We need an orange, modular humanoid robot that dives: two arms, two legs, and it swims with fins. Our first customers survey quay walls and ship hulls with divers in the water beside it, so no propellers; they stir up silt and frighten people. I want the first units with their crews this season, then 20 a year. It works down to 50 m (IP68), mostly in the sea, sometimes in lakes. Each wrist carries a 2 kg tool under water, at least 500 mm from the shoulder. It should keep up a kick of 20 degrees each way at 0.5 Hz, with short bursts at 1 Hz.

I've told the crews 59 kg in air, ready to dive. The boat's hoist has two hooks about 200 mm apart. Our chargers are 48 V and our data tether is 6 mm thick. With its arms ahead it should lie face down within 10 degrees of level. If the battery dies it may sink, but it mustn't weigh more than 3 kg in the water without tools, so one person can haul it in. A diver in gloves has to be able to stop the drives by hand. A dead joint has to be changed on deck with hand tools, without opening anything sealed in the new one.

We hope to sell it for about €80,000, so parts and labour should stay under €45,000. A small machine shop builds it: three-axis mills, two fitters, and no money for moulds.

---

## What the water and the crew ask

- **Pressure:** 50 m of sea is 0.5 MPa on everything dry.
- **Arm:** a 2 kg tool at a 570 mm reach gives 2 × 9.81 × 0.57 = 11 N m at the shoulder. The arm adds about 17 N m in air, and less in water.
- **Kick:** 20 degrees each way at 1 Hz peaks at 2π × 20 = 126 degrees/s. I estimate 72 N m peak and 53 N m rms at the hip. Drag goes with speed squared, so 0.5 Hz needs 53 × 0.25 = 13 N m rms.
- **Trim:** two tools and a small excess weight come to about 6 kg, which something other than propellers must lift.

## Choices that set the layout

| Question | Chosen | Rejected, and why |
|---|---|---|
| Joints | One sealed size, three gear ratios | A smaller size for wrists and fins would split 320 joints a year into 240 and 80, with a second set of fixtures, boards and seals. That works against the cost aim. |
| Inside the joints | Dry | Oil filling spares the seal, but adds a compensator and drag at 3,100 rpm, and every repair means refilling. |
| Torso | Open frame with a dry hull and a bought battery | A dry box of the frame's size takes 0.5 × 316 × 422 = 67 kN on its front. |
| Depth control | 20 l diver's wing and 2 l air bottle | A 140 mm piston tank needs a drive that pushes 0.5 × π/4 × 140² = 7.7 kN at 50 m, and a moving seal. |

## One joint, sixteen times

The case is 90 mm across and 77 mm from rear cover to output face. It holds a 146 W frameless motor, a size 20 strain wave gear and a 60 × 76 × 8 crossed roller bearing. The bearing sits round the closed end of the gear's cup, which keeps the joint short. At 50 m the sea pushes the output inward with 0.5 × π/4 × 50² = 980 N through this bearing. Its static rating must be checked against that and the limb's tilting moment together.

| Axis | Ratio | Needed, N m | Motor gives, rated / peak | Gear bears, rated / peak |
|---|---|---|---|---|
| Shoulder pitch and spread | 100 | 28 in air | 31 / 93 | 52 / 107 |
| Hip spread | 100 | to be measured | 31 / 93 | 52 / 107 |
| Elbow | 80 | 5 for the tool | 27 / 81 | 44 / 96 |
| Hip kick | 80 | 13 rms, 72 peak | 27 / 81 | 44 / 96 |
| Knee | 80 | below the hip's | 27 / 81 | 44 / 96 |
| Wrist roll, fin turn | 50 | to be measured | 16 / 48 | 33 / 73 |

The motor sets every rating. At 93 N m the 6 mm output dowel, 20 mm off the axis, carries 4.7 kN, or 165 MPa, without help from the screws. Soft 316 yields in shear near 120 MPa, so the pin must be bought cold-drawn.

A spring-loaded PTFE lip runs on a ground 50 mm land of the stainless output flange. O-rings seal both ends of the case.

## Forks and tubes

Each elbow, knee, shoulder-spread and hip joint sits between two cheeks, one driven and one on an acetal bush. With a single 6 mm cheek, 11 N m sideways would bend its free 30 mm between flange and base enough to move the wrist about 2 mm. The bush needs play to outlast its swelling in water, so the second cheek helps only once that is taken up.

Limb tubes are stock carbon, 55 × 51 mm. At 93 N m they see 22 MPa clear of their slotted ends. The epoxy on a 40 mm spigot sees 93,000 / (π × 25.3² × 40) = 1.2 MPa, to be tested after soaking. Aluminium of that section would add 0.5 kg a robot. A glass ply and a 0.2 mm glue gap part the carbon from its aluminium spigots.

## Torso, lift and trim

Two 4 mm side plates, four rails and a 10 mm floor plate form the frame. The electronics hull lies across the top of the frame, above the shoulders. Its wall is 3 mm at the waist: 0.5 × 67 / 3 = 11 MPa, where 6061-T6 yields at 240. Buckling governs: even an endless tube of that wall holds to 2 × 69,000 / 0.91 × (3 / 131)³ = 1.8 MPa.

If the robot rests the middle of its chest on the corner of a quay, one cross bar may take 670 N. Over 240 mm between its screws that is 36 MPa, also far below yield.

Foam lies beside the battery and in the head. Two slabs on the lower back (250 × 480 × 160 mm together) carry the legs and move the lift toward the back, so it lies face down. Eight 150 g lead discs come off for lakes, or move to level it.

The wing's two bolts are 279 mm apart, as on a diver's back plate. Lifting straps loop through the back plate itself, so the robot doesn't hang from its wing.

## Materials and making

With no moulds and 20 robots a year, every shape comes from stock or a powder printer.

| Pieces | Material | Process, and what it asks |
|---|---|---|
| Joint housings | aluminium 6061-T6 | milled in four set-ups; bores step down from both ends |
| Caps, covers, hull tube | aluminium 6061-T6 | turned |
| Output flange | stainless steel 316 | turned; seal land and bearing seat ground in one setting |
| Motor shaft | steel 42CrMo4 | turned and ground |
| Cheeks, frame plates, foot plates | aluminium 6061-T6 | laser-cut flat, then drilled; fork cheeks also milled |
| Fork bases, tube sockets, brackets | aluminium 6061-T6 | milled |
| Rails, cross bars, shoulder beams | aluminium 6061-T6 | sawn bar, drilled in jigs |
| Fin clamps, pelvis guard, tray | aluminium 5052-H32 | laser-cut and bent |
| Shrouds, fairing, feet | PA12 | powder-printed and painted |
| Floats | closed-cell foam | routed |
| Bushes; hull saddles and straps | acetal | turned; routed |

Bought: motors, gears, bearings, seals, connectors, tubes, fin blades, battery, camera, warning plate and diving gear.

## Leads outside, power inside

The joint's centre holds the output encoder's spindle, so 6 mm leads loop outside from joint to joint, with a connector in each loop. Each limb has a 15 A fuse, and the drivers hold it to 10 A; three motors at rated power draw 3 × 146 / 48 = 9.1 A. The 48 V, 15 Ah battery charges through a socket under the pelvis.

The stop switch is a potted reed under a 62 mm magnetic cap. Pulling the cap off opens the main contactor, and no moving seal is involved.

## Building and changing joints

The gear goes together in its maker's order, with the wave generator last, from the rear. Each joint is tested under vacuum before it meets the robot. The frame comes next with each limb's first joint, then floats, hull, battery, and the rest of each limb outward.

On deck, a joint's shrouds come off and its connectors and screws are undone. Wrist and fin joints come away with their bonded tubes, so their spares must carry tubes too. Hip-spread joints need the pelvis beam off first, which is slow.

## Check against the brief

- **Orange, modular, two arms, two legs, fins:** met; orange shrouds over sixteen joints of one size.
- **No moulds:** met; all is cut, printed or bought.
- **First units this season, then 20 a year with two fitters:** to be tested on the first robot. Nothing waits for moulds, but delivery of gears and motors must be checked.
- **2 kg at 500 mm:** met under water; 570 mm to the wrist face, and 28 N m even in air against 31 rated. A tool whose centre lies 100 mm further out adds 2 N m, and in air its float adds 0.34 × 9.81 × 0.67 = 2 N m more. That makes 32 N m, so on deck an arm held to 31 N m can't carry it stretched out.
- **Kick:** by estimate 13 of 27 N m at 0.5 Hz, and 72 of 81 N m in 1 Hz bursts; to be tested, with what a burst draws of the leg's 10 A. The ankle has no bend and the blade slopes only 18 degrees from the sole, so thrust needs a tank test too.
- **50 m, IP68:** to be tested. One lip guards each dry joint; leak electrodes warn, but there is no second barrier. Vacuum puts only 0.1 MPa on the lip, so before release a turning joint must hold 0.5 MPa in a pressure tank.
- **59 kg:** missed. It comes to 67.7 kg, plus 0.7 kg of air in a full bottle. The foam is matched to that, so any saving must be taken out of the floats as well. There is no cheap way to lose 9.4 kg. Question to the buyer: can crews and hoist take 68.4 kg, with tools and their floats on top?
- **Hoist:** spacing met; rings 204 mm apart. Its load waits for the answer on weight.
- **48 V and 6 mm tether:** nominal voltage and thickness met. Questions to the buyer: what end voltage and current do the chargers give (the socket bears 10 A), and has the tether a copper pair for the modem?
- **Level within 10 degrees:** about 7 degrees head up with arms ahead and no tools; to be tested. Two bare tools at full reach would miss it: their 39 N acts about 0.7 m ahead of the wing's lift. That is 27 N m against some 45 N m of righting moment, and tips it more than 20 degrees head down. So each tool has its own foam float, centred on the tool: 2.3 l bears 2.3 × (1.025 − 0.15) = 2 kg in the sea and weighs 0.34 kg. That suits a tool that weighs 2 kg in the water. A steel one of 2 kg in air weighs 2 − 0.26 = 1.74 kg there and needs 1.74 / 0.875 = 2 l; with 2.3 l on each, the robot would lie about 12 degrees head up. So each float is cut to its tool's weight in the water. The tools then add no moment and it stays at about 7 degrees, to be tested with each tool. The floats cost drag. With arms along the body and no tools it lies about 46 degrees head up.
- **3 kg in the water:** about 1.7 kg in the sea with a full bottle, and 2.2 kg in a lake with the lead discs off; to be tested.
- **Gloved stop:** met in layout; to be tried with divers.
- **Joint change:** met in layout; to be timed on deck. The hips are slow, and the screws need fresh thread locker.
- **No propellers:** met; fins drive it.
- **Sea and lakes:** weight within the limit by estimate, as above, and to be tested; the level in a lake, with the discs off, is to be worked out.
- **€45,000:** not costed; parts and hours must be priced before release. One joint size, sawn bar, flat plates and printed shrouds serve it.

There are no brakes or hard stops. Software keeps the wrists off the frame and the fins off each other. A diver's hand can still be caught there, so the driver boards hold the arms to rated torque: the elbow then presses with 27 / 0.277 = 97 N at the wrist instead of 292 N. Arms get slower, and tighter gaps need testing. The legs need their peak torque to kick, so divers must stay clear of the fins while the drives are live. A yellow plate on the back float, which faces up as it swims, tells them so. Only divers above can read it, so it stays open whether crews can keep clear.

A soft stop is missed: a raised limb drops when the stop cap is pulled on deck, and the plate warns of that too. The boards must close the motor windings through resistors whenever they lose power, so that it sinks slowly and a stop in mid-stroke spares the gears. Still to be worked out are the resistors and a switch that closes without power and fits the 3.4 mm between board and rear cover. Gear ratings must be confirmed before ordering.

Before release that circuit must be designed and tried, the arms' torque limit and the tool floats must be tried, and the buyer must answer on weight, chargers, tether and keeping clear of the fins. The model below has neither the circuit nor the tools with their floats.

design.py (build123d, millimetres) builds the pieces and their assembly, and ends with product, the parts list, where each made piece names the folder of its shop programs. Its other words: bodies: what moves as one, the first standing still; joins: how the copies of a body hold; joints: a tree, each at 0 in the pose drawn; couples: gears, screws, belts and cables; cables: drawn only; order: each copy with the way it comes from, and how far; show: about six seconds of the product at work; stands: false if it is held, hung or bolted down; mounted: what a wall, door or bench holds; yearly: how many are made in a year; spec: the ratings, loads, sizes and flows of such a product; drives: what moves each axis; tools: tool points with their payload; balances: it walks, flies, swims or balances. Part 1 of 5:

FILE: design.py
"""Diving humanoid: sixteen sealed joint modules, four to a limb, on a framed torso with a wing jacket and carbon fins."""

import math
from bisect import bisect
from collections import defaultdict
from itertools import accumulate
from typing import NamedTuple

from build123d import *


# ---------------------------------------------------------------- skeleton and pose
SHOULDER_HEIGHT, LEAN = 1375, 17
SHOULDER_X, UPPER_ARM, FOREARM = 356, 293, 238
HIP_X, HIP_Y, HIP_Z = 148, -20, -436
HIP_DROP, THIGH, SHIN = 148, 275, 320
LEFT, RIGHT = 1, -1
SIDE = {LEFT: "left", RIGHT: "right"}
ARM_SWING, HIP_SPREAD = 20.5, -1
ELBOW_BEND = {LEFT: 9.5, RIGHT: 5.5}
FIN_TURN = {LEFT: 34, RIGHT: 42}
# Ratio: rated and peak N m, degrees a second. The motor sets them; the size 20 gear bears 52 / 107, 44 / 96 and 33 / 73 N m (rated / repeated peak).
RATING = {100: (31, 93, 186), 80: (27, 81, 228), 50: (16, 48, 372)}

# ---------------------------------------------------------------- fits and screws
SLIP, PRESS, PRINT_GAP, GLUE_GAP, LEAD_IN = 0.04, 0.01, 0.3, 0.2, 0.4
EDGE_BREAK = 0.3  # on cut edges that a hand meets: long pieces are chamfered, the others tumbled
PITCH = {2.5: 0.45, 3: 0.5, 4: 0.7, 5: 0.8, 6: 1, 8: 1.25}
CLEARANCE = {2.5: 2.9, 3: 3.4, 4: 4.5, 5: 5.5, 6: 6.6, 8: 9}
CAP_HEAD = {2.5: 4.5, 3: 5.5, 4: 7, 5: 8.5, 6: 10, 8: 13}
SUNK_HEAD, DRILL_POINT = 2.24, 140
TAPPING_PILOT, PIN_PLAY, REAM_STOCK = 2.3, 0.02, 0.2  # a dowel is tight in the piece that keeps it, and has play in the one that comes off

# ---------------------------------------------------------------- joint module: z is its axis, the output at +z, the foot toward +x
CASE_D, FRONT_D, FOOT_X, FOOT_W, FOOT_BOLTS = 86, 90, 46, 64, 50
FOOT_PILOT_D, FOOT_PILOT_H = 40, 2
Z_OUTPUT, Z_CAP, Z_FRONT, Z_REAR, Z_COVER = 39, 37.5, 34, -35, -38
CAP_PCD, COVER_PCD, SPIGOT_H, CAP_GAP = 82, 78, 4, 0.1  # the gap under the front cap lets its screws clamp the roller bearing
RING_CORD, RING_GROOVE_W, RING_GROOVE_H, RING_SETBACK = 1.5, 2, 1.25, 1.2
RING_LEAD_IN, RING_STRETCH = (1.1, 30), 1.5  # length and angle of a sealed bore's lead-in; how much smaller a free ring is than its groove
ROLLER_D, ROLLER_SPLIT, ROLLER_BORE, Z_ROLLER = 76, 67, 60, (22, 30)  # thin crossed roller bearing, round the closed end of the gear's cup
SKIRT_BORE, SKIRT_THREAD, SKIRT_RELIEF, Z_SKIRT, FLARE_D, Z_FLARE = 53.5, (58, 1), (56.6, 1.5), 17, 64, (29, 32)
NUT_D, NUT_H, CAP_BORE = 66, 4.5, 70
LAND_D, SEAL_D, Z_SEAL = 50, 58, (33.5, 37.5)
SEAL_STEP, Z_GLAND, Z_STEP, GLAND_BOSS_D = 0.6, 37.7, 38.5, 63  # a half-open gland: the seal snaps in behind a step of the front cap
PILOT_D, PILOT_H, OUTPUT_PCD, OUTPUT_PIN = 22, 3, 40, (6, 10)  # one dowel on the bolt circle, in the manner of ISO 9409-1
GEAR_D, GEAR_PCD, GEAR_W, GEAR_L, FLEX_D = 70, 62, 7.5, 29, 51.5  # long-cup high-torque set, size 20, with a one-piece wave generator
FLEX_HUB_D, FLEX_HUB_T, FLEX_BORE, FLEX_PCD, FLEX_PIN_PCD, SMALL_PIN = 32, 3, 16, 24, 27, (3, 6)
FLEX_PIN_HEAD = 2.9  # the gear is centred by its hub and grips by its screws; its two pins only stop a slip, and have room for the scatter of its holes
Z_WALL, SEAL_BOSS_D, WAVE_HUB_L = (-5, 4), 28, 6
CAM_D, CAM_WAY_D, CARRIER_D, CARRIER_T, CARRIER_HUB_D = 50.4, 51.5, 55, 2.5, 30  # the cam passes the middle wall; the carrier behind it shuts that way
BEARING_BORE, BEARING_D, BEARING_W, BEARING_STOP_D = 17, 26, 5, 21  # ball bearing 6803
GREASE_SEAL_D, GREASE_SEAL_W = 23, 3
STATOR_D, STATOR_BORE, WINDING_D, WINDING_H, Z_STACK = 60, 36, (39, 56), 3, (-18.5, -8.5)
ROTOR_D, ROTOR_BORE, Z_ROTOR = 35, 20, (-19, -8)
SHAFT_END_D, SHAFT_FLAT, SHAFT_BORE, Z_SHAFT = 14, 6.2, 9, (-28, 10.5)
SPINDLE_D, Z_SPINDLE, MAGNET_D, MAGNET_H = 8, (-28, 37), 6, 2.5
BAY_D, Z_BAY, SHIELD_T, Z_PLATE, Z_HUB, HUB_D = 72, -22, 0.5, -26, -19.5, 31
PLATE_PCD, POST_D, POST_R, POST_ANGLES = 66, 6, 28, (15, 165, 270)
LEAD_NOTCH, MOTOR_LEAD, MOTOR_LEAD_D = (38, 21), (16, -17), 8
ENCODER_RING_D, ENCODER_TRACKS, ENCODER_CHIP_H, ENCODER_GAP = 30, (26.1, 18.9), 0.9, 0.4  # the chip lies under both tracks: 32 and 31 pole pairs
Z_BOARD, BOARD_D, BOARD_T, BOARD_FLAT, BUS_SOCKET, MOTOR_SOCKET_Y, PHASE_PITCH = -30, 64, 1.6, 25, (10.5, 15.5), -17, 6
COVER_BORE, COVER_FLOOR, SPIGOT_FLOOR, STUB_D, STUB_H, STUB_RECESS = 66, 3, 2, 18, 7, 2
CORE_D, CORE_WAY = 1.3, (10, 1.4, 27)  # width, depth and length of the channel in which the six cores of a lead on the axis lie side by side
PORT_X, PORT_Y, PORT_Z, PORT_SEAT_D, PORT_H = 11, 38.5, -26.5, 15, 13  # the ports stand on a flat, so that a spanner reaches them
FACE_RINGS = {8: (10, 1), 12: (14, 1.5)}  # a penetrator's thread: bore and cord of its O-ring, which is squeezed by a quarter
ELBOW_H, ELBOW_L, ELBOW_NOSE_D, ELBOW_SKEW = 8.7, 8, 8, (0, 30)  # elbow penetrators lie under the sweep of the fork's base
SLEEVE_SCREWS = [(39, -14), (39, 19)]
SHAFT_WAIST_D, SHAFT_COLLAR_D, SHAFT_COLLAR_H = 19.6, 23, 1.5
FOOT_BLEND, FOOT_POCKET, WAIST, WAIST_BLEND, Z_WAIST = 11, 8, 5, 21, (-11, 15)
WAIST_RUN_OUT, WAIST_ANGLE, Z_LONG_WAIST = 20, 62, (-18, 19)  # from that angle off the foot the waist is longer

# ---------------------------------------------------------------- forks and limbs: the fork's base lies toward +x
CHEEK_D, CHEEK_T, CHEEK_W, CHEEK_END, REBATE = 100, 6, 78, 71, 1.5
BASE_X, BASE_T, BASE_SCREW_Y = 55, 12, 14
LIGHTENING_D, LIGHTENING_R, BASE_POCKETS = 20, 35, (59, 14, 7)  # the fork base's pockets: pitch circle, diameter, depth
BUSH_FLANGE_D, BUSH_FLANGE_T, BUSH_PRESS, BUSH_PLAY = 32, 0.7, 0.09, 0.2  # the play outlasts the press and the swell in water
SOCKET_T, SOCKET_H, SOCKET_BORE, SOCKET_FLOOR, SOCKET_CORNER = 6, 40, 46, 3, 3
TUBE_D, TUBE_BORE = 55, 51  # stock carbon tube; a glass ply in its bore, and beads of the glue gap's size in the epoxy, part it from the spigots and centre it
TUBE_GAP, TUBE_PIN_Z, TUBE_VENT = 0.5, 5, 2  # a pin in each spigot sets the twist and keeps the tube's end off the flange; the vent is shut with epoxy after the cure
SHELL_D, SHELL_W, SHELL_END, Z_SHELL, Z_DISC = 110, 86, 76, 48.5, 50
DIAL_DEPTH = 2.8
SHELL_SCREWS = [(60, -34), (60, 34)]
COLLAR_D, COLLAR_END, COLLAR_SCREW, COLLAR_GRIP, COLLAR_SEAT_W = 74, 106, (98, 32.4), 5, 6
HIP_CHEEK_D, HIP_CAP_D, HIP_CAP_SCREWS = 116, 122, [(47, -28), (47, 28)]
YOKE_D, YOKE_NECK_D, YOKE_NECK_H, YOKE_TOP, YOKE_BORE = 88, 80, 9, 46, 56
YOKE_ROW_X, YOKE_SCREW_Y, YOKE_PIN_Y, YOKE_PIN = 51, 6.5, 16, (5, 12)
YOKE_H, YOKE_GRIP, YOKE_FLAT_H, YOKE_WAY, YOKE_FLOOR = HIP_DROP - BASE_X - BASE_T - YOKE_TOP, 11, 15, 34, 6
SLEEVE_D, SLEEVE_FLOOR_D, SLEEVE_W = 106, 94, 82
RIB_T, RIB_STEP, RIBS, CHANNEL_W, CHANNEL_L = 3, 30, 8, 6, 36
Z_SLEEVE, THIN_RIM, THICK_RIM, ROLL_END, ROLL_FLAT = (-37.5, 37.5), 4.5, 14, 30, 61
CAP_SCREWS_AT = [(-36.6, 30.5), (36.6, 30.5)]
END_SCREWS_AT, END_T, END_COLLAR_H = [(54, -36), (54, 36)], 3.5, 26
FOOT_COLLAR = (57, 83)
LEAD_WINDOW, LEAD_WAY_Y, Z_LEAD_WAY = 42, 35.5, (-31, -10)  # where the leads lie, under the sweep of the fork's base
CLIP_Y, CLIP_Z, CLIP_D, AXIS_HOLE_D = 39, (PORT_Z, -18.5), 6.4, 20  # channels in the collar that the leads snap into; the hole passes a connector
LINK_D, LINK_BORE, LINK_L, LINK_SCREWS, LINK_SCREW_Z = 58, 50, 64, 6, (19, 42)
HUB_H, LINK_SPIGOT_H, LINK_SPIGOT_BORE, LINK_PLATE_X = 33, 34, 32, 62
BRACKET_T, SHOULDER_FLAT, SHOULDER_END, CONE_END, RIM_SCREWS = 14, 70, 42, 57, [(-25, -33), (25, -33)]
BRACKET_FOOT_T, BRACKET_TOE, BRACKET_ROWS, BRACKET_PIN, BRACKET_PLAY, STUB_WAY_D = 9, -24, [(35, 8), (-16, 24)], (4, 24), 0.5, 26

# ---------------------------------------------------------------- foot and fin: x forward, z = 0 at the ankle's output face
SOLE_Z, INSOLE_Z, FOOT_WALL = -52, -46, 3.5
ANKLE_D, ANKLE_RIM_D, ANKLE_BORE, ANKLE_PCD = 66, 80, 48, 57
CUFF_BORE, CUFF_Z, DIP, DIP_R = ANKLE_RIM_D + 2, -20, (-6, -10), 56  # the pocket's bore round the hub, and its foot; the lowest point of its rim, under the ankle bones
FOOT_PLATE = (-34, 166, 56, 4)  # heel, toe, width, thickness
FOOT_ROWS = [(-54, -44, 44, -52, 3), (0, -48, 48, -52, 6), (48, -48, 48, -52, 5), (90, -47, 47, -52, -5), (130, -46, 46, -52, -12), (165, -42, 42, -52, -15),
             (186, -38, 38, -52, -22)]
WEB_ROWS = [(55, -40, 40, -46, -32), (90, -51, 51, -48, -33), (135, -61, 61, -50, -33), (176, -67, 67, -50, -36)]
TENDON = [(50, 42, -30, 3), (95, 53, -34, 6), (140, 65, -39, 7.5), (180, 72, -46, 7.5), (214, 74, -56, 7)]  # x, y, z, radius
BLADE_ROOT, BLADE_ANGLE, BLADE_T, DECK_T = (185, -52), 18, 2, 10
BLADE_EDGE = [(34, 70), (120, 89), (220, 96), (300, 91), (352, 82)]
BLADE_TIP, BLADE_SCREWS, RAIL_W, RAIL_H = 370, [(5, -51), (5, 51)], 10, 9
DECK = [(-18, 66), (31, 76), (31, 64), (50, 44), (26, 30), (15, 0)]
FOOT_PLATE_HOLE_D, BLADE_TAIL, ROOT_SCREWS = 32, -4, [(34, -44), (34, 44)]  # the second row of screws lies under the horns of the toe
CLAMP_SHEET, CLAMP_HEEL, CLAMP_TOE = 5, (108, 28), (46, 60)  # the fin clamp's thickness; x and half width of its part under the sole, and under the blade
SOLE_SCREWS = [(x, y) for x in (118, 156) for y in (-18, 18)]

# ---------------------------------------------------------------- torso: origin between the shoulders, z up the spine, the chest toward -y
FRAME_X, FRONT_Y, BACK_Y = 158, -84, 92
SIDE_T, BACK_T, FLOOR_T, FLOOR_Z, FRAME_TOP = 4, 4, 10, -374, 48
INNER_X = FRAME_X - SIDE_T
BAR_W, BAR_T, RAIL_Z = 25, 12, (-381, 82)
RAIL_X = INNER_X - BAR_W / 2
REAR_BAR_W, SIDE_SCREW_Z = 20, (-345, -260, -125, -52, 38)
BACK_SPLIT_Z, BACK_SCREW_Z, BATTERY_SCREW_Z = -30, (-18, 26), (-360, -160, -42)  # the lower half of the back comes off with the battery on it
COVER_SCREW_Z, COVER_T, COVER_TOP = (-24, -36, -100, -112, -146, -158, -222, -234), 1, 52
CROSS_Z, CROSS_H, CROSS_T, CROSS_Y, CROSS_SCREW = (-69, -191), 30, 15, -92, (120, 8)
CROSS_SPARE_X, BRACKET_Y, BRACKET_EAR_X = (-75, -25, 25, 75), -102, 112
FLOOR_SCREW_Y, SIDE_WINDOW = (-50, 5, 60), (-68, -24, -300, -120)
BEAM_Y, BEAM_Z, BEAM_SCREW = -27, (-22, 22), 7
PELVIS_L, PELVIS_W, PELVIS_T, PELVIS_BOLTS = 360, 68, 16, [(x, y) for x in (-85, 85) for y in (-22, 22)]
PELVIS_POCKET, PELVIS_CORNER, PELVIS_GRIP = (150, 52, 12), 9, 8
GUARD_W, GUARD_T, GUARD_Z, GUARD_SCREW_X = 160, 2, -472, 50
CHARGE_Y, PANEL_HOLE, CHARGE_PORT, POLE_X, POLE_Y = 36, 12.4, (30, 50), 14, 48
BACK_EAR, HAND_HOLE = (132, 68, 166), (48, 44)  # x, lowest and highest z; half width and top of the opening over the battery's plugs
BACK_TOP, BACK_HEAD_X, BACK_WINDOW_X, BACK_WINDOW_Z = 208, 84, (20, 132), [(-340, -272), (-243, -178), (-125, -54)]
HULL_D, HULL_BORE, HULL_L, HULL_Y, HULL_Z, HULL_PCD = 140, 128, 190, 14, 125, 134  # its caps pass over the side plates and the shoulders
HULL_WAIST_D, HULL_WAIST_L = 134, 100
HULL_CAP_T, HULL_SPIGOT, HULL_RECESS_D, HULL_FLOOR = 8, 16, 114, 10
HULL_CORD, HULL_GROOVE_W, HULL_GROOVE_H, HULL_RINGS, HULL_LEAD_IN = 2.5, 3.3, 2, (5, 11), (2.5, 20)
HULL_PORTS = {"arm": (0, 6), "upper front": (-30, 28), "upper rear": (30, 28), "side": (-46, 2), "lower front": (-36, -30), "lower rear": (36, -30)}
TRAY_SCREWS, LEAK_R, LEAK_PROBE = [(-12, -26), (12, -26)], 60, (16, 5, 3)
ANGLE_SOCKET, ANGLE_PLUG, PLUG_NOSE, PLUG_FLAT = (14, 16), (14, 22), (9, 9), 3  # a socket's diameter and height; its right-angle plug's height and reach
PLUG_WAYS = {"upper front": (-1, 0), "upper rear": (1, 0), "side": (-0.6, -0.8), "lower front": (0, -1), "lower rear": (0, -1)}  # y and z of each lead as it leaves
HULL_SOCKET_H, FEED_PLUG_D, FEED_PLUG_L = 30, 15.5, 44  # an arm's feed is plugged in through the hole in the fairing's side
TRAY_T, TRAY_W, TRAY_Z, TRAY_END, TRAY_LIP, TRAY_SETBACK = 2, 100, -12, -72, (40, -34), 3
POWER_BOARD, POWER_X, POWER_HOLES, STANDOFF_H = (100, 90), 25, (90, 80), 6
POWER_SOCKETS = {"plus": (-8, 6, 8), "minus": (8, 6, 8), "right arm": (-30, 34, 10), "right leg": (-10, 34, 10), "left leg": (10, 34, 10), "left arm": (30, 34, 10),
                 "standby": (-44, -6, 7), "brake": (44, 24, 10),
                 "coil": (-33, -40.5, 6), "stop": (-23.5, -40.5, 6), "valve": (-13, -40.5, 6), "depth": (0, -40.5, 6), "leak": (11, -40.5, 4.5), "modem": (20, -40.5, 4.5),
                 "computer": (31, -40.5, 6), "far leak": (43, -27, 4.5)}  # x, y, height
TRAY_UNITS = {"Contactor": (-50, (34, 60, 38), 1), "Computer": (35, (85, 56, 18), -1), "Tether modem": (-22, (22, 70, 16), -1),
              "Brake resistor": (-50, (16, 76, 16), -1)}  # x, size, side
CLAMP_T, CLAMP_W, CLAMP_BOLT, CLAMP_EAR, CLAMP_GAP, CLAMP_FOOT, HULL_CLAMP_X = 20, 180, 83, 12, 1, 60, 63
FLOAT_H, FLOAT_GAP, FLOAT_ROD, FLOAT_ROD_HOLE, FLOAT_CHANNEL, CHANNEL_D, BATTERY_H = 95, 23, (139, 42), 9, (108, 58), 22, 330
FLOAT_Z = [FLOOR_Z + FLOOR_T + k * (FLOAT_H + FLOAT_GAP) for k in range(3)]
BATTERY_CLAMP_Z = [z + FLOAT_H + FLOAT_GAP / 2 for z in FLOAT_Z[:2]]
CHEST_FLOAT, CHEST_FLOAT_NOTCH, CHEST_FLOAT_H = (40, 133, 150, -12), (97, 50), 54  # inner x, outer x in front and behind, front y
LEG_FEED = (140, 78, -478)  # a leg's connector hangs in the open, behind its hip
HEAD_FLOAT, HEAD_FLOAT_X = [(-23, 218), (92, 218), (52, 301), (25, 319), (3, 319), (-23, 303)], (24, 102)
ROD_L, ROD_BELOW = 420, 10
WING_BOLT_Z = (-42, -321)  # 11 inches, as on a diver's back plate
BACK_FLOAT, BACK_FLOATS, BACK_FLOAT_Y, BACK_FLOAT_Z = (250, 480, 80), 2, 139, -375  # width, height and thickness of a slab
FLOAT_POST_D, FLOAT_POST_X, FLOAT_POST_Z, FLOAT_POST_THREAD = 22, 100, (-160, -358), 14
BACK_FLOAT_REAR, TRIM_WEIGHT, TRIM_WEIGHTS = BACK_FLOAT_Y + BACK_FLOATS * BACK_FLOAT[2], (50, 7), 2  # lead discs of 150 g; each stud has two, and room for four
STUD_L, STUD_INSIDE, THIN_NUT, STUD_NUT, STUD_WASHER, GROMMET_T = (30, 215), 5, 4, 9.2, (40, 2), 4
WARNING_PLATE, WARNING_Z = (140, 60, 1.5), -259  # on the back float, between its studs, where divers above the robot see it
FAIRING_SIDE = [(-95, 49, 0), (-95, 92, 30), (-61, 270, 30), (-13, 322, 34), (48, 322, 34), (100, 215, 40), (100, 49, 0)]  # y, z, radius
FAIRING_FRONT = [(164, 49), (164, 92), (123, 322)]
FAIRING_WALL, FAIRING_EDGE, FAIRING_SCREW_Z, FAIRING_REAR_SCREWS = 3, 20, (57, 72), [(-30, 195), (30, 195)]
FAIRING_HOLES = [(-45, 240, 14), (-45, 202, 14), (HULL_Y, HULL_Z + HULL_PORTS["arm"][1], 30)]  # y, z, diameter
FAIRING_VENTS = [(-10, 313), (10, 313)]  # let the air out as it dives
CAMERA, CAMERA_Z, LENS_X, LENS_Y, CAMERA_SCREW_X = (92, 69, 36), 220, 20, 9, 32
GLAND_AT, GLAND_SLOT, GLAND_THREAD, GLAND_H = (120, 150), 20, 8, 22  # cable glands M12 in open slots of the back plate, which leave with their leads
BUTTON_Y, BUTTON_BOSS_D, BUTTON_Z, BUTTON_GRIP = 19, 70, 334, 12.5
SWITCH_D, SWITCH_H, REED_D, REED_L, STOP_CAP_D = 46, 4, 13, 12, 62
WING_ROWS = [(100, 100, 138, -345, 40), (170, 101, 138, -255, 28), (235, 84, 120, -208, -14), (290, 62, 92, -156, -52), (318, 56, 74, -122, -80)]
EYELET_AT, EYELET_D, EYELET_BORE, EYELET_WEB = (298, 65, -96), 18, 9, 2  # the wing is sewn flat round an eyelet in each tip
BOTTLE_D, BOTTLE_Y, BOTTLE_Z, BAND_Z = 100, 192, (-130, 230), (-90, 0)
WEBBING_W, WEBBING_T, STRAP_X, STRAP_FOOT, STRAP_L = 50, 3, 102, (118, 50), 302
STRAP_BAR_Z, STRAP_SLOT = (14, 34), (54, 4.5)  # each strap is sewn round the bar between two slots of the back plate
ANCHOR_Z, GRIP_START, GRIP_WAY, GRIP_L = 84, (146, 138, 176), (0.25, -0.2, 0.95), 60  # the tether's grip
STRAP_SLIDE_Z, STRAP_BUCKLE_Z, BELT_SLIDE, BELT_SIDE_SLIDE, BELT_TAB_L, BELT_RING_Y = 193, 271, (80, -359), (34, -311), 62, -52
DUMP_VALVE, DRUM_AT, HOSE_FOOT, HOSE_L, GAUGE_AT = (-246, 96, -188), (-200, 56, 60), (256, 97, -24), 190, (-122, 300, -815)
BELT_TOP = [(0, -340), (85, -334), (128, -314), (165, -282)]
CABLE_D, PLUG_D, PLUG_L, BOOT_L = 6, 15, 48, 30


# ================================================================ helpers
def ring(pcd, count, start=0):
    return [(pcd / 2 * math.cos(a), pcd / 2 * math.sin(a)) for a in (math.radians(start + 360 * k / count) for k in range(count))]


def grid(w, h):
    return [(x * w / 2, y * h / 2) for x, y in ((1, 1), (-1, 1), (-1, -1), (1, -1))]


def both_sides(half):
    """An outline from its half at +y."""
    return half + [(x, -y) for x, y in reversed(half) if y]


def frame(origin, x, z):
    return Plane(origin, x_dir=x, z_dir=z).location


class Holes(NamedTuple):
    """Like holes. Each mouth is a point on the surface; out is the way out of the material."""

    mouths: list
    out: tuple
    d: float
    depth: float
    through: bool = False
    pitch: float = 0
    sink: float = 0
    seat: tuple = ()
    reamed: bool = False

    @property
    def drill_d(self):
        return round((self.d - self.pitch - REAM_STOCK * self.reamed) * 20) / 20

    @property
    def drill_depth(self):
        return self.depth + (0 if self.through else 1.6 * self.pitch + 0.6 * self.reamed)


def on(axis, level, points):
    """Points of a face square to that axis."""
    return [{"x": (level, a, b), "y": (a, level, b), "z": (a, b, level)}[axis] for a, b in points]


PX, NX, PY, NY, PZ, NZ = (1, 0, 0), (-1, 0, 0), (0, 1, 0), (0, -1, 0), (0, 0, 1), (0, 0, -1)


def tapped(mouths, out, m, depth, through=False, pitch=0):
    return Holes(mouths, out, m, depth, through, pitch or PITCH[m])


def clear(mouths, out, m, depth):
    return Holes(mouths, out, CLEARANCE[m], depth, True)


def sunk(mouths, out, m, depth, extra=0):
    return Holes(mouths, out, CLEARANCE[m], depth, True, sink=SUNK_HEAD * m + 2 * extra)


def seated(mouths, out, m, depth, grip):
    return Holes(mouths, out, CLEARANCE[m], depth, True, seat=(CAP_HEAD[m] + 0.5, depth - grip))


def reamed(mouths, out, d, depth, through=False):
    return Holes(mouths, out, d, depth, through, reamed=True)


def turned(profile):
    """The half section of a turned piece from (diameter, z) or (diameter, z, chamfer) corners, as (radius, z)."""
    points, out = [Vector(p[0] / 2, p[1]) for p in profile], []
    for k, corner in enumerate(profile):
        ends = (points[k - 1], points[(k + 1) % len(points)]) if len(corner) > 2 else ()
        out += [points[k] + (e - points[k]).normalized() * corner[2] for e in ends] or [points[k]]
    return [(round(p.X, 4), round(p.Y, 4)) for p in out]


def spun(profile):
    """That half section, revolved about z."""
    return Solid.revolve(Face(Wire.make_polygon([(r, 0, z) for r, z in turned(profile)])), 360, Axis.Z)


def tube(d, bore, z0, z1):
    return spun([(bore, z0), (d, z0), (d, z1), (bore, z1)])


def along_x(d, x0, x1):
    return Solid.make_cylinder(d / 2, x1 - x0, Plane((x0, 0, 0), z_dir=PX))


def block(x, y, z):
    """A box between two values on each axis."""
    x, y, z = sorted(x), sorted(y), sorted(z)
    return Solid.make_box(x[1] - x[0], y[1] - y[0], z[1] - z[0], Plane((x[0], y[0], z[0])))


def span(width):
    return -width / 2, width / 2


def drill(*sets):
    """Takes holes out of the piece that is being built; blind ones end in the drill's point."""
    for h in sets:
        wall = [(h.sink + 1, 0.5), (h.d, (h.d - h.sink) / 2)] if h.sink else [(h.seat[0], 0.5), (h.seat[0], -h.seat[1]), (h.d, -h.seat[1])] if h.seat else [(h.d, 0.5)]
        point = h.drill_d / 2 / math.tan(math.radians(DRILL_POINT / 2))
        core = [(h.drill_d, -h.depth), (h.drill_d, -h.drill_depth)] if h.pitch or h.reamed else []
        floor = [(0, -h.depth)] if h.through else core + [(0, -h.drill_depth - point)]
        tool = spun([(0, 0.5), *wall, (h.d, -h.depth), *floor])
        add([tool.moved(Plane(m, z_dir=h.out).location) for m in h.mouths], mode=Mode.SUBTRACT)


def radial(holes, count, start, radius, z):
    """One set of holes for each way round the z axis; holes(mouths, out) makes it."""
    return [holes([(x * radius, y * radius, level) for level in z], (x, y, 0)) for x, y in ring(2, count, start)]


def keyhole(d, width, end, blend=0):
    """A disc with a tab toward +x; blend rounds the corners between them."""
    with BuildSketch() as outline:
        Circle(d / 2)
        Rectangle(end, width, align=(Align.MIN, Align.CENTER))
        if blend:
            fillet(outline.vertices().filter_by(lambda v: 1 < v.X < end - 1 and abs(v.Y) > 1), blend)
    return outline.sketch


def slab(sketch, z0, z1, mode=Mode.ADD):
    extrude(sketch.moved(Pos(0, 0, z0)), z1 - z0, dir=PZ, mode=mode)


def section(x, y0, y1, z0, z1, n, mid):
    """A full, smooth outline across x: y0 to y1 wide at height mid, z0 to z1 high; n, above and below, is 2 for an ellipse and 6 for nearly square."""
    y, half, edges = (y0 + y1) / 2, (y1 - y0) / 2, []
    for high, power in zip((z1 - mid, z0 - mid), n):
        turns = [k * math.pi / 400 for k in range(401)]
        rise = [abs(math.sin(t)) ** (2 / power) if 0 < k < 400 else 0 for k, t in enumerate(turns)]
        fine = [Vector(x, y + half * math.copysign(abs(math.cos(t)) ** (2 / power), math.cos(t)), mid + high * r) for t, r in zip(turns, rise)]
        run = [0, *accumulate((b - a).length for a, b in zip(fine, fine[1:]))]
        spots = [(bisect(run, s := run[-1] * k / 12) - 1, s) for k in range(1, 12)]
        points = [fine[0], *(fine[i] + (fine[i + 1] - fine[i]) * ((s - run[i]) / (run[i + 1] - run[i])) for i, s in spots), fine[-1]]
        ways = [Vector(0, 0, way * high).normalized() * (run[-1] / 12) for way in (1, -1)]
        edges.append(Edge.make_spline(points, ways, parameters=list(range(13)), scale=False))
    return Wire(edges)


def evenly(rows, count):
    """Rows at even steps, on curves that pass through the given ones and never overshoot them."""
    steps = [math.hypot(b[0] - a[0], max(abs(v - u) for u, v in zip(a[1:], b[1:]))) for a, b in zip(rows, rows[1:])]
    rates = [[(v - u) / h for u, v in zip(a, b)] for a, b, h in zip(rows, rows[1:], steps)]
    slopes = [rates[0], *([2 * p * q / (p + q) if p * q > 0 else 0 for p, q in zip(a, b)] for a, b in zip(rates, rates[1:])), rates[-1]]
    for i in range(count):
        s, k = i * sum(steps) / (count - 1), 0
        while k < len(steps) - 1 and s > steps[k]:
            s, k = s - steps[k], k + 1
        t, h = s / steps[k], steps[k]
        yield [(1 + 2 * t) * (1 - t) ** 2 * a + t * (1 - t) ** 2 * h * p + t * t * (3 - 2 * t) * b + t * t * (t - 1) * h * q
               for a, b, p, q in zip(rows[k], rows[k + 1], slopes[k], slopes[k + 1])]


def flowing(rows, n, heel=0, count=22):
    """A smooth solid along x through rows (x, y0, y1, z0, z1); heel rounds its first end over that length."""
    if heel:
        x, y0, y1, z0, z1 = rows[0]
        shares = (0.15, 0.3, 0.45, 0.6, 0.75, 0.87, 0.95, 1)
        rows = [(x + heel * (1 - math.sqrt(1 - f * f)), y0 * f, y1 * f, z0 + 14 * (1 - f) ** 2, z1 - 8 * (1 - f) ** 2) for f in shares] + rows[1:]
    return Solid.make_loft([section(*r, n, 0.6 * r[3] + 0.4 * r[4]) for r in evenly(rows, count)])


# ================================================================ joint module
CAP_SCREWS, REAR_SCREWS, GEAR_SCREWS = ring(CAP_PCD, 6), ring(COVER_PCD, 6), ring(GEAR_PCD, 16)
FLEX_SCREWS, FLEX_PINS, OUTPUT_SCREWS, OUTPUT_PINS = ring(FLEX_PCD, 8), ring(FLEX_PIN_PCD, 2, 22.5), ring(OUTPUT_PCD, 6, 30), ring(OUTPUT_PCD, 1)
Z_GEAR = Z_ROLLER[1] - GEAR_L
PLATE_SCREWS, FOOT_SCREWS = ring(PLATE_PCD, 4, 45), grid(FOOT_BOLTS, FOOT_BOLTS)
POSTS = [ring(2 * POST_R, 1, angle)[0] for angle in POST_ANGLES]
PORTS = [(PORT_X, PORT_Z), (-PORT_X, PORT_Z)]
Z_CARRIER, WAIST_PATH_R = Z_WALL[0] + CARRIER_T, CASE_D / 2 - WAIST + WAIST_RUN_OUT
HOUSING_FRONT_BORES = [(ROLLER_D, Z_ROLLER[0]), (GEAR_D, Z_GEAR)]
HOUSING_REAR_BORES = [(BAY_D, Z_BAY), (STATOR_D, Z_STACK[1]), (WINDING_D[1] + 1.5, Z_WALL[0]), (CARRIER_D, Z_CARRIER), (CAM_WAY_D, Z_GEAR)]


def housing_holes(hand):
    return [tapped(on("z", Z_FRONT, CAP_SCREWS), PZ, 3, 8), tapped(on("z", Z_REAR, REAR_SCREWS), NZ, 3, 8),
            tapped(on("z", Z_GEAR, GEAR_SCREWS), PZ, 3, 5.5), tapped(on("z", Z_BAY, PLATE_SCREWS), NZ, 2.5, 7),
            tapped(on("x", FOOT_X, FOOT_SCREWS), PX, 5, 9.5), tapped(on("y", hand * FOOT_W / 2, SLEEVE_SCREWS), (0, hand, 0), 3, 6.5),
            tapped(on("y", hand * PORT_Y, PORTS), (0, hand, 0), 8, 7, through=True, pitch=1)]


def stepped_bore(mouth, steps):
    """The corners of a bore that narrows in steps of (diameter, floor), with a lead-in at each."""
    tops = [mouth] + [floor for _, floor in steps]
    return [corner for (d, floor), top in zip(steps, tops) for corner in ((d + 2 * LEAD_IN, top), (d, top + math.copysign(LEAD_IN, floor - top)), (d, floor))]


def ring_mouth(d, mouth, way, lead_in=RING_LEAD_IN):
    """The two corners of the shallow lead-in that an O-ring enters; way points into the bore."""
    length, angle = lead_in
    return [(d + 2 * length * math.tan(math.radians(angle)), mouth), (d, mouth + way * length)]


FOOT_PILOT = [(FOOT_PILOT_D - SLIP, 0), (FOOT_PILOT_D - SLIP, -FOOT_PILOT_H, LEAD_IN)]


def foot_recess(x):
    """The recess that centres a socket's pilot, in a face that looks toward +x."""
    return spun([(0, x), *stepped_bore(x, [(FOOT_PILOT_D, x - FOOT_POCKET)]), (0, x - FOOT_POCKET)]).rotate(Axis.Y, 90)


def make_housing(hand=LEFT):
    front = ring_mouth(ROLLER_D, Z_FRONT, -1) + stepped_bore(Z_FRONT, HOUSING_FRONT_BORES)[2:]
    rear = ring_mouth(BAY_D, Z_REAR, 1) + stepped_bore(Z_REAR, HOUSING_REAR_BORES)[2:]
    with BuildPart() as housing:
        slab(keyhole(CASE_D, FOOT_W, FOOT_X, FOOT_BLEND), Z_REAR, Z_WAIST[0])
        add(block(span(CASE_D), (PORT_Y, CASE_D), (Z_REAR, Z_WAIST[0])), mode=Mode.SUBTRACT)
        slab(keyhole(CASE_D - 2 * WAIST, FOOT_W - 2 * WAIST, FOOT_X, WAIST_BLEND), *Z_WAIST)
        slab(keyhole(FRONT_D, FOOT_W, FOOT_X, FOOT_BLEND), Z_WAIST[1], Z_FRONT)
        with BuildSketch(Plane.XY.offset(Z_LONG_WAIST[0])):
            SlotArc(Edge.make_circle(WAIST_PATH_R, start_angle=WAIST_ANGLE, end_angle=360 - WAIST_ANGLE), 2 * WAIST_RUN_OUT)
        extrude(amount=Z_LONG_WAIST[1] - Z_LONG_WAIST[0], dir=PZ, mode=Mode.SUBTRACT)
        add(spun([(0, Z_FRONT), *front, *rear[::-1], (0, Z_REAR)]), mode=Mode.SUBTRACT)
        add(foot_recess(FOOT_X), mode=Mode.SUBTRACT)
        drill(*housing_holes(LEFT))
        if hand == RIGHT:
            mirror(about=Plane.XZ, mode=Mode.REPLACE)
    return housing.part


def ring_spigot(bore, root, way):
    """A spigot with its O-ring groove, from its root to its tip."""
    d, groove, z = bore - SLIP, bore - 2 * RING_GROOVE_H, [root + way * v for v in (0, RING_SETBACK, RING_SETBACK + RING_GROOVE_W, SPIGOT_H)]
    return [(d, z[0]), (d, z[1]), (groove, z[1]), (groove, z[2]), (d, z[2]), (d, z[3], LEAD_IN)]


RING_OFFSET, Z_CAP_INSIDE = RING_SETBACK + RING_GROOVE_W / 2, Z_FLARE[1] + 0.5
FRONT_CAP = [(LAND_D + 1, Z_SEAL[0]), (SEAL_D, Z_SEAL[0]), (SEAL_D, Z_GLAND), (SEAL_D - 2 * SEAL_STEP, Z_GLAND), (SEAL_D - 2 * SEAL_STEP, Z_STEP, LEAD_IN),
             (GLAND_BOSS_D, Z_STEP), (GLAND_BOSS_D + 2 * (Z_STEP - Z_CAP), Z_CAP), (FRONT_D, Z_CAP, 0.2), (FRONT_D, Z_FRONT + CAP_GAP),
             (ROLLER_D - SLIP, Z_FRONT + CAP_GAP), *ring_spigot(ROLLER_D, Z_FRONT, -1)[1:], (CAP_BORE, Z_ROLLER[1]), (CAP_BORE, Z_CAP_INSIDE), (LAND_D + 1, Z_CAP_INSIDE)]
# Caps and covers have two threads in their rim, by which two of their screws jack them off.
FRONT_CAP_HOLES = [sunk(on("z", Z_CAP, CAP_SCREWS), PZ, 3, Z_CAP - Z_FRONT), tapped(on("z", Z_CAP, ring(CAP_PCD, 2, 30)), PZ, 3, Z_CAP - Z_FRONT, through=True)]
COVER_INSIDE = [(CASE_D, Z_COVER, 0.2), (CASE_D, Z_REAR), *ring_spigot(BAY_D, Z_REAR, 1), (COVER_BORE, Z_REAR + SPIGOT_H), (COVER_BORE, Z_COVER + COVER_FLOOR),
                (0, Z_COVER + COVER_FLOOR)]
Z_AXIS_PORT = {"Idler cover": Z_COVER - STUB_H + STUB_RECESS, "Socket cover": Z_COVER - SPIGOT_FLOOR}
IDLER_COVER = [(0, Z_COVER - STUB_H), (STUB_D - SLIP, Z_COVER - STUB_H, 0.6), (STUB_D - SLIP, Z_COVER), *COVER_INSIDE]
SPIGOT_D = TUBE_BORE - 2 * GLUE_GAP
Z_CORE_WAY = Z_COVER + COVER_FLOOR - CORE_WAY[1]
AXIS_THREAD = math.floor(Z_CORE_WAY - Z_AXIS_PORT["Idler cover"])  # the penetrator on the axis lines its port up to the channel
SOCKET_COVER = [(0, Z_COVER - SPIGOT_FLOOR), (SOCKET_BORE, Z_COVER - SPIGOT_FLOOR), (SOCKET_BORE, Z_COVER - SOCKET_H), (SPIGOT_D, Z_COVER - SOCKET_H, 0.8),
                (SPIGOT_D, Z_COVER), *COVER_INSIDE]
COVER_HOLES = [sunk(on("z", Z_COVER, REAR_SCREWS), NZ, 3, Z_REAR - Z_COVER), tapped(on("z", Z_COVER, ring(COVER_PCD, 2, 30)), NZ, 3, Z_REAR - Z_COVER, through=True)]
AXIS_PORT = {cover: tapped([(0, 0, z)], NZ, 8, Z_COVER + COVER_FLOOR - z, through=True, pitch=1) for cover, z in Z_AXIS_PORT.items()}


def tube_pin_hole(out, z):
    return Holes([(out[0] * SPIGOT_D / 2, out[1] * SPIGOT_D / 2, z)], out, SMALL_PIN[0] + 0.05, (SPIGOT_D - SOCKET_BORE) / 2 + 0.5, True)


COVER_PIN_HOLE = tube_pin_hole(PY, Z_COVER - TUBE_PIN_Z)


def turned_piece(profile, holes=()):
    with BuildPart() as piece:
        with BuildSketch(Plane.XZ):
            with BuildLine():
                Polyline(*turned(profile), close=True)
            make_face()
        revolve(axis=Axis.Z)
        drill(*holes)
    return piece.part


def make_front_cap():
    return turned_piece(FRONT_CAP, FRONT_CAP_HOLES)


def core_way(inset=0):
    with BuildSketch() as channel:
        SlotCenterPoint((0, CORE_WAY[2] / 2), (0, CORE_WAY[2]), CORE_WAY[0] - 2 * inset)
    return channel.sketch


def make_idler_cover():
    with BuildPart() as cover:
        add(spun(IDLER_COVER))
        add(tube(PORT_SEAT_D, 0, Z_COVER - STUB_H, Z_AXIS_PORT["Idler cover"]), mode=Mode.SUBTRACT)
        slab(core_way(), Z_CORE_WAY, Z_REAR, Mode.SUBTRACT)
        drill(*COVER_HOLES, AXIS_PORT["Idler cover"])
    return cover.part


def make_socket_cover():
    return turned_piece(SOCKET_COVER, [*COVER_HOLES, AXIS_PORT["Socket cover"], COVER_PIN_HOLE])


ROLLER_SEAT_D, Z_RELIEF = ROLLER_BORE + PRESS, (Z_ROLLER[0] + 0.5 - SKIRT_RELIEF[1], Z_ROLLER[0] + 0.5)
OUTPUT_FLANGE = [(0, Z_OUTPUT + PILOT_H), (PILOT_D - SLIP, Z_OUTPUT + PILOT_H, LEAD_IN), (PILOT_D - SLIP, Z_OUTPUT), (LAND_D, Z_OUTPUT, 0.8), (LAND_D, Z_FLARE[1]),
                 (FLARE_D, Z_FLARE[1], 0.3), (FLARE_D, Z_ROLLER[1]), (ROLLER_SEAT_D, Z_ROLLER[1]), (ROLLER_SEAT_D, Z_RELIEF[1], LEAD_IN),
                 (SKIRT_RELIEF[0], Z_RELIEF[1]), (SKIRT_RELIEF[0], Z_RELIEF[0]), (SKIRT_THREAD[0], Z_RELIEF[0]), (SKIRT_THREAD[0], Z_SKIRT, 0.7),
                 (SKIRT_BORE, Z_SKIRT, 0.3), (SKIRT_BORE, Z_FLARE[0]), (FLEX_HUB_D + SLIP, Z_FLARE[0], 0.3), (FLEX_HUB_D + SLIP, Z_ROLLER[1]), (0, Z_ROLLER[1])]
Z_FLEX, FLEX_PIN_DEPTH = Z_ROLLER[1] - FLEX_HUB_T, SMALL_PIN[1] - FLEX_HUB_T + 0.3
OUTPUT_FLANGE_HOLES = [tapped(on("z", Z_OUTPUT, OUTPUT_SCREWS), PZ, 4, 7.1), reamed(on("z", Z_OUTPUT, OUTPUT_PINS), PZ, OUTPUT_PIN[0], OUTPUT_PIN[1] / 2),
                       tapped(on("z", Z_ROLLER[1], FLEX_SCREWS), NZ, 5, 6.2), reamed(on("z", Z_ROLLER[1], FLEX_PINS), NZ, SMALL_PIN[0], FLEX_PIN_DEPTH),
                       reamed([(0, 0, Z_ROLLER[1])], NZ, SPINDLE_D + SLIP, Z_SPINDLE[1] - Z_ROLLER[1])]
Z_NUT = Z_ROLLER[0] - NUT_H
BEARING_NUT = [(SKIRT_THREAD[0], Z_NUT), (NUT_D, Z_NUT, 0.3), (NUT_D, Z_ROLLER[0], 0.3), (SKIRT_THREAD[0], Z_ROLLER[0])]
BEARING_NUT_HOLES = [Holes(on("z", Z_NUT, ring((NUT_D + SKIRT_THREAD[0]) / 2, 4)), NZ, 2, 2.5)]  # for a pin spanner


def make_bearing_nut():
    return turned_piece(BEARING_NUT, BEARING_NUT_HOLES)


def make_output_flange():
    return turned_piece(OUTPUT_FLANGE, OUTPUT_FLANGE_HOLES)


SEAT_D, Z_WAVE, Z_MOTOR_RING, Z_COLLAR = BEARING_BORE + PRESS, Z_SHAFT[1] - WAVE_HUB_L, Z_PLATE - 0.5, Z_ROTOR[1] + SHAFT_COLLAR_H
MOTOR_SHAFT = [(SHAFT_BORE, Z_SHAFT[1]), (SHAFT_END_D - SLIP, Z_SHAFT[1], LEAD_IN), (SHAFT_END_D - SLIP, Z_WAVE), (SEAT_D, Z_WAVE, LEAD_IN), (SEAT_D, Z_WALL[0]),
               (SHAFT_WAIST_D, Z_WALL[0]),
               (SHAFT_WAIST_D, Z_COLLAR), (SHAFT_COLLAR_D, Z_COLLAR), (SHAFT_COLLAR_D, Z_ROTOR[1]), (ROTOR_BORE - 0.06, Z_ROTOR[1]),
               (ROTOR_BORE - 0.06, Z_HUB, 0.3), (SEAT_D, Z_HUB), (SEAT_D, Z_MOTOR_RING, LEAD_IN),
               (SHAFT_END_D - SLIP, Z_MOTOR_RING), (SHAFT_END_D - SLIP, Z_SHAFT[0], 0.3), (SHAFT_BORE, Z_SHAFT[0])]


def make_motor_shaft():
    with BuildPart() as shaft:
        add(spun(MOTOR_SHAFT))
        add(block((SHAFT_FLAT, SHAFT_END_D), span(SHAFT_END_D), (Z_WAVE, Z_SHAFT[1])), mode=Mode.SUBTRACT)
    return shaft.part


Z_BEARING_STOP, Z_GREASE_SEAL = Z_WALL[0] + BEARING_W, Z_WALL[1] - GREASE_SEAL_W

BEARING_CARRIER = [(BEARING_D, Z_WALL[0], LEAD_IN), (CARRIER_D - PIN_PLAY, Z_WALL[0]), (CARRIER_D - PIN_PLAY, Z_CARRIER, LEAD_IN), (CARRIER_HUB_D, Z_CARRIER),
                   (CARRIER_HUB_D, Z_GEAR), (SEAL_BOSS_D, Z_GEAR), (SEAL_BOSS_D, Z_WALL[1]), (GREASE_SEAL_D, Z_WALL[1], LEAD_IN), (GREASE_SEAL_D, Z_GREASE_SEAL),
                   (BEARING_STOP_D, Z_GREASE_SEAL), (BEARING_STOP_D, Z_BEARING_STOP), (BEARING_D, Z_BEARING_STOP)]


def make_bearing_carrier():
    """It holds the motor's front bearing and the grease seal, and is bonded against a shoulder of the housing, where the wave washer also presses it."""
    return turned_piece(BEARING_CARRIER)


SPINDLE = [(0, Z_SPINDLE[1]), (SPINDLE_D, Z_SPINDLE[1], LEAD_IN), (SPINDLE_D, Z_SPINDLE[0]), (0, Z_SPINDLE[0])]
SPINDLE_HOLES = [Holes([(0, 0, Z_SPINDLE[0])], NZ, MAGNET_D + 0.1, MAGNET_H)]


def make_encoder_spindle():
    return turned_piece(SPINDLE, SPINDLE_HOLES)


Z_SHIELD, Z_WASHER = Z_BAY - SHIELD_T, Z_HUB - BEARING_W - 0.5
BEARING_PLATE = [(BEARING_STOP_D, Z_PLATE), (BEARING_STOP_D, Z_WASHER), (BEARING_D, Z_WASHER), (BEARING_D, Z_HUB, LEAD_IN), (HUB_D, Z_HUB, 0.3), (HUB_D, Z_SHIELD),
                 (BAY_D - SLIP, Z_SHIELD, LEAD_IN), (BAY_D - SLIP, Z_PLATE)]
BEARING_PLATE_HOLES = [clear(on("z", Z_PLATE, PLATE_SCREWS), NZ, 2.5, Z_SHIELD - Z_PLATE), tapped(on("z", Z_BOARD, POSTS), NZ, 2.5, Z_SHIELD - Z_BOARD, through=True),
                       Holes(on("z", Z_PLATE, [MOTOR_LEAD]), NZ, MOTOR_LEAD_D, Z_SHIELD - Z_PLATE, True)]


def lead_notch():
    with BuildSketch() as notch:
        with Locations((0, LEAD_NOTCH[1])):
            RectangleRounded(LEAD_NOTCH[0], 30, 4, align=(Align.CENTER, Align.MIN))
    return notch.sketch


def make_bearing_plate():
    with BuildPart() as plate:
        add(spun(BEARING_PLATE))
        with BuildSketch(Plane.XY.offset(Z_BOARD)):
            with Locations(*POSTS):
                Circle(POST_D / 2)
        extrude(amount=Z_PLATE - Z_BOARD)
        slab(lead_notch(), Z_BOARD, Z_HUB, Mode.SUBTRACT)
        drill(*BEARING_PLATE_HOLES)
    return plate.part


def make_magnet_shield():
    with BuildPart() as shield:
        with BuildSketch():
            Circle(BAY_D / 2 - 0.3)
            Circle(HUB_D / 2 + 0.5, mode=Mode.SUBTRACT)
            add(lead_notch(), mode=Mode.SUBTRACT)
            with Locations(*PLATE_SCREWS):
                Circle(CLEARANCE[2.5] / 2, mode=Mode.SUBTRACT)
            with Locations(MOTOR_LEAD):
                Circle(MOTOR_LEAD_D / 2 + 1, mode=Mode.SUBTRACT)
        extrude(amount=SHIELD_T)
    return shield.part


BOARD_HOLES = [(-x, y) for x, y in POSTS]  # the board lies face down


def make_driver_board():
    with BuildPart() as board:
        with BuildSketch():
            Circle(BOARD_D / 2)
            with Locations((0, BOARD_FLAT)):
                Rectangle(BOARD_D, BOARD_D, align=(Align.CENTER, Align.MIN), mode=Mode.SUBTRACT)
            with Locations(Pos(-MOTOR_LEAD[0], MOTOR_LEAD[1]) * Rot(0, 0, 225)):  # notch for the motor's leads
                SlotCenterPoint((10, 0), (20, 0), MOTOR_LEAD_D - 2, mode=Mode.SUBTRACT)
            with Locations(*BOARD_HOLES):
                Circle(2.7 / 2, mode=Mode.SUBTRACT)
        extrude(amount=BOARD_T)
    return board.part


def make_stator():
    (z0, z1), (inner, outer) = Z_STACK, WINDING_D
    return turned_piece([(STATOR_BORE, z0), (inner, z0), (inner, z0 - WINDING_H, 1), (outer, z0 - WINDING_H, 1), (outer, z0), (STATOR_D - 0.05, z0),
                         (STATOR_D - 0.05, z1), (outer, z1), (outer, z1 + WINDING_H, 1), (inner, z1 + WINDING_H, 1), (inner, z1), (STATOR_BORE, z1)])


def make_ring(d, bore, z0, z1, holes=(), edge=0):
    return turned_piece([(*corner, edge) if edge else corner for corner in ((bore, z0), (d, z0), (d, z1), (bore, z1))], holes)


Z_TEETH = Z_GEAR + 0.5, Z_GEAR + GEAR_W
CIRCULAR_SPLINE_HOLES = clear(on("z", Z_TEETH[1], GEAR_SCREWS), PZ, 3, GEAR_W)
FLEXSPLINE_HOLES = [clear(on("z", Z_FLEX, FLEX_SCREWS), NZ, 5, FLEX_HUB_T), reamed(on("z", Z_FLEX, FLEX_PINS), NZ, SMALL_PIN[0] + PIN_PLAY, FLEX_HUB_T, True)]


def make_circular_spline():
    return make_ring(GEAR_D - 0.02, FLEX_D + 0.3, Z_GEAR, Z_TEETH[1], [CIRCULAR_SPLINE_HOLES])


def make_flexspline():
    wall = 0.5
    return turned_piece([(FLEX_BORE, Z_FLEX), (FLEX_D - 2 * wall, Z_FLEX), (FLEX_D - 2 * wall, Z_TEETH[0]), (FLEX_D, Z_TEETH[0]), (FLEX_D, Z_FLEX + wall),
                         (FLEX_HUB_D, Z_FLEX + wall), (FLEX_HUB_D, Z_ROLLER[1]), (FLEX_BORE, Z_ROLLER[1])], FLEXSPLINE_HOLES)


def make_wave_generator():
    """Its cam is hollowed to clear the boss of the grease seal."""
    with BuildPart() as cam:
        with BuildSketch(Plane.XY.offset(Z_WAVE)):
            Circle(SHAFT_END_D / 2)
            with Locations((SHAFT_FLAT + 0.03, 0)):
                Rectangle(5, SHAFT_END_D, align=(Align.MIN, Align.CENTER), mode=Mode.SUBTRACT)
        bore = extrude(amount=WAVE_HUB_L, mode=Mode.PRIVATE)
        add(spun([(0, Z_WAVE), (SEAL_BOSS_D + 2, Z_WAVE), (SEAL_BOSS_D + 2, Z_TEETH[0]), (CAM_D, Z_TEETH[0]), (CAM_D, Z_TEETH[1] + 1),
                  (SEAL_BOSS_D, Z_TEETH[1] + 1), (SEAL_BOSS_D, Z_SHAFT[1]), (0, Z_SHAFT[1])]))
        add(bore, mode=Mode.SUBTRACT)
    return cam.part


def make_dowel(d, length):
    return turned_piece([(0, 0), (d, 0, 0.1 * d), (d, length, 0.1 * d), (0, length)])


def make_stepped_pin():
    """Its shank is pressed into the output flange; its head, a little thinner, stands in the flexspline."""
    d, length = SMALL_PIN
    return turned_piece([(0, 0), (d, 0, 0.1 * d), (d, length / 2), (FLEX_PIN_HEAD, length / 2), (FLEX_PIN_HEAD, length, 0.1 * d), (0, length)])


def make_o_ring(bore, cord):
    with BuildPart() as seal:
        Torus((bore + cord) / 2, cord / 2)
    return seal.part


def make_lip_seal(d, bore, z0, z1):
    """A U-shaped seal, open toward the side that it keeps out."""
    wall, d, bore = 1.2, d + 0.2, bore - 0.2  # drawn into its seat and its shaft, on which it presses
    return turned_piece([(bore, z0), (d, z0, 0.3), (d, z1), (d - wall, z1), (d - wall, z0 + wall / 2), (bore + wall, z0 + wall / 2), (bore + wall, z1), (bore, z1)])


def make_lead_grommet():
    """A push-in grommet: a collar behind the bearing plate, and a tapered barb in front of it."""
    d, head, tip = MOTOR_LEAD_D, Z_PLATE - 0.8, Z_SHIELD + 0.8
    return turned_piece([(d - 2, head), (d + 2, head), (d + 2, Z_PLATE), (d, Z_PLATE), (d, Z_SHIELD), (d + 1, Z_SHIELD), (d - 0.6, tip), (d - 2, tip)])


def hexagon(flats, z0, z1):
    with BuildSketch(mode=Mode.PRIVATE) as outline:
        RegularPolygon(flats / 2, 6, major_radius=False)
    slab(outline.sketch, z0, z1)


def port_flange(m, thread, top=0):
    """The thread of a fitting, its flange with a closed groove for a face ring, and its hexagon, which reaches up to top."""
    bore, cord = FACE_RINGS[m]
    groove, depth, flange = bore + 2.8 * cord, 0.75 * cord, bore + 4.4 * cord
    add(spun([(0, -thread), (m, -thread), (m, 0), (bore, 0), (bore, depth), (groove, depth), (groove, 0), (flange, 0), (flange, 1.5 * cord), (0, 1.5 * cord)]))
    if top:
        hexagon(1.25 * m, 1.5 * cord, top)


def make_penetrator(m, thread, height, bore, cores):
    """bore takes the lead's jacket, and cores is the bore through the thread."""
    with BuildPart() as gland:
        port_flange(m, thread, 0.5 * height)
        add(spun([(0, height / 2), (m + 1.5, height / 2), (m + 1.5, 0.65 * height), (bore + 1.5, height), (0, height)]))
        add([tube(cores, 0, -thread, 2), tube(bore, 0, 2, height)], mode=Mode.SUBTRACT)
    return gland.part


def make_test_plug():
    """It shuts the port through which a module is tried under vacuum."""
    with BuildPart() as plug:
        port_flange(8, 5)
        with BuildSketch(Plane.XY.offset(1.5)):
            RegularPolygon(2, 6, major_radius=False)
        extrude(amount=-4, mode=Mode.SUBTRACT)
    return plug.part


def make_elbow_penetrator():
    """Its hexagon turns by itself, so that the nose is aimed as it is tightened."""
    with BuildPart() as elbow:
        port_flange(8, 5, 4.4)
        add(spun([(0, 4), (9.5, 4), (9.5, ELBOW_H + ELBOW_NOSE_D / 2 + 0.2, 2), (0, ELBOW_H + ELBOW_NOSE_D / 2 + 0.2)]))
        add(along_x(ELBOW_NOSE_D, 0, ELBOW_L).moved(Pos(0, 0, ELBOW_H)))
        add([tube(5, 0, -5, ELBOW_H), along_x(CABLE_D + 0.1, -2.8, ELBOW_L).moved(Pos(0, 0, ELBOW_H))], mode=Mode.SUBTRACT)
    return elbow.part


def make_port_plug(height):
    """A closed fitting with the hull's thread."""
    with BuildPart() as plug:
        port_flange(12, HULL_FLOOR, 7)
        add(spun([(0, 6), (14, 6), (14, height, 1), (0, height)]))
    return plug.part


def make_hull_socket():
    with BuildPart() as bulkhead:
        port_flange(12, HULL_FLOOR, 9)
        add(tube(FEED_PLUG_D, 0, 9, HULL_SOCKET_H))
        add(tube(9, 0, HULL_SOCKET_H - 12, HULL_SOCKET_H), mode=Mode.SUBTRACT)
    return bulkhead.part


def plug_nose(z0, z1):
    """The nose of a right-angle plug, or its room in a socket, keyed by a flat toward +x."""
    with BuildPart(mode=Mode.PRIVATE) as nose:
        add(tube(PLUG_NOSE[0], 0, z0, z1))
        add(block((PLUG_FLAT, PLUG_NOSE[0]), span(PLUG_NOSE[0]), (z0, z1)), mode=Mode.SUBTRACT)
    return nose.part


def make_angle_socket():
    d, h = ANGLE_SOCKET
    with BuildPart() as bulkhead:
        port_flange(12, HULL_FLOOR, 7)
        add(tube(d, 0, 7, h))
        add(plug_nose(h - PLUG_NOSE[1] - 1, h), mode=Mode.SUBTRACT)
    return bulkhead.part


def make_angle_plug():
    """Moulded onto its lead, which leaves toward +x."""
    h, reach = ANGLE_PLUG
    with BuildPart() as plug:
        add(spun([(0, 0), (FEED_PLUG_D, 0), (FEED_PLUG_D, h, 1), (0, h)]))
        add(plug_nose(-PLUG_NOSE[1], 0))
        add(along_x(10, 0, reach).moved(Pos(0, 0, h / 2)))
    return plug.part


def make_feed_plug():
    return turned_piece([(0, -11), (9, -11, 1), (9, 0), (FEED_PLUG_D, 0), (FEED_PLUG_D, FEED_PLUG_L - 10), (CABLE_D + 2, FEED_PLUG_L), (0, FEED_PLUG_L)])


# ================================================================ forks and links
BASE_SCREWS = [(BASE_X + BASE_T / 2, y) for y in (-BASE_SCREW_Y, BASE_SCREW_Y)]
YOKE_SCREWS, YOKE_PINS = ([(YOKE_ROW_X, way * y) for way in (1, -1)] for y in (YOKE_SCREW_Y, YOKE_PIN_Y))
YOKE_PIN_DEPTH = YOKE_PIN[1] - CHEEK_T + 0.2
Z_CHEEK, BASE_L = Z_OUTPUT + CHEEK_T, 2 * (Z_OUTPUT + REBATE)
LIGHTENING = ring(2 * LIGHTENING_R, 6)


def output_pin_hole(mouths, out, depth, through=True):
    return reamed(mouths, out, OUTPUT_PIN[0] + PIN_PLAY, depth, through)
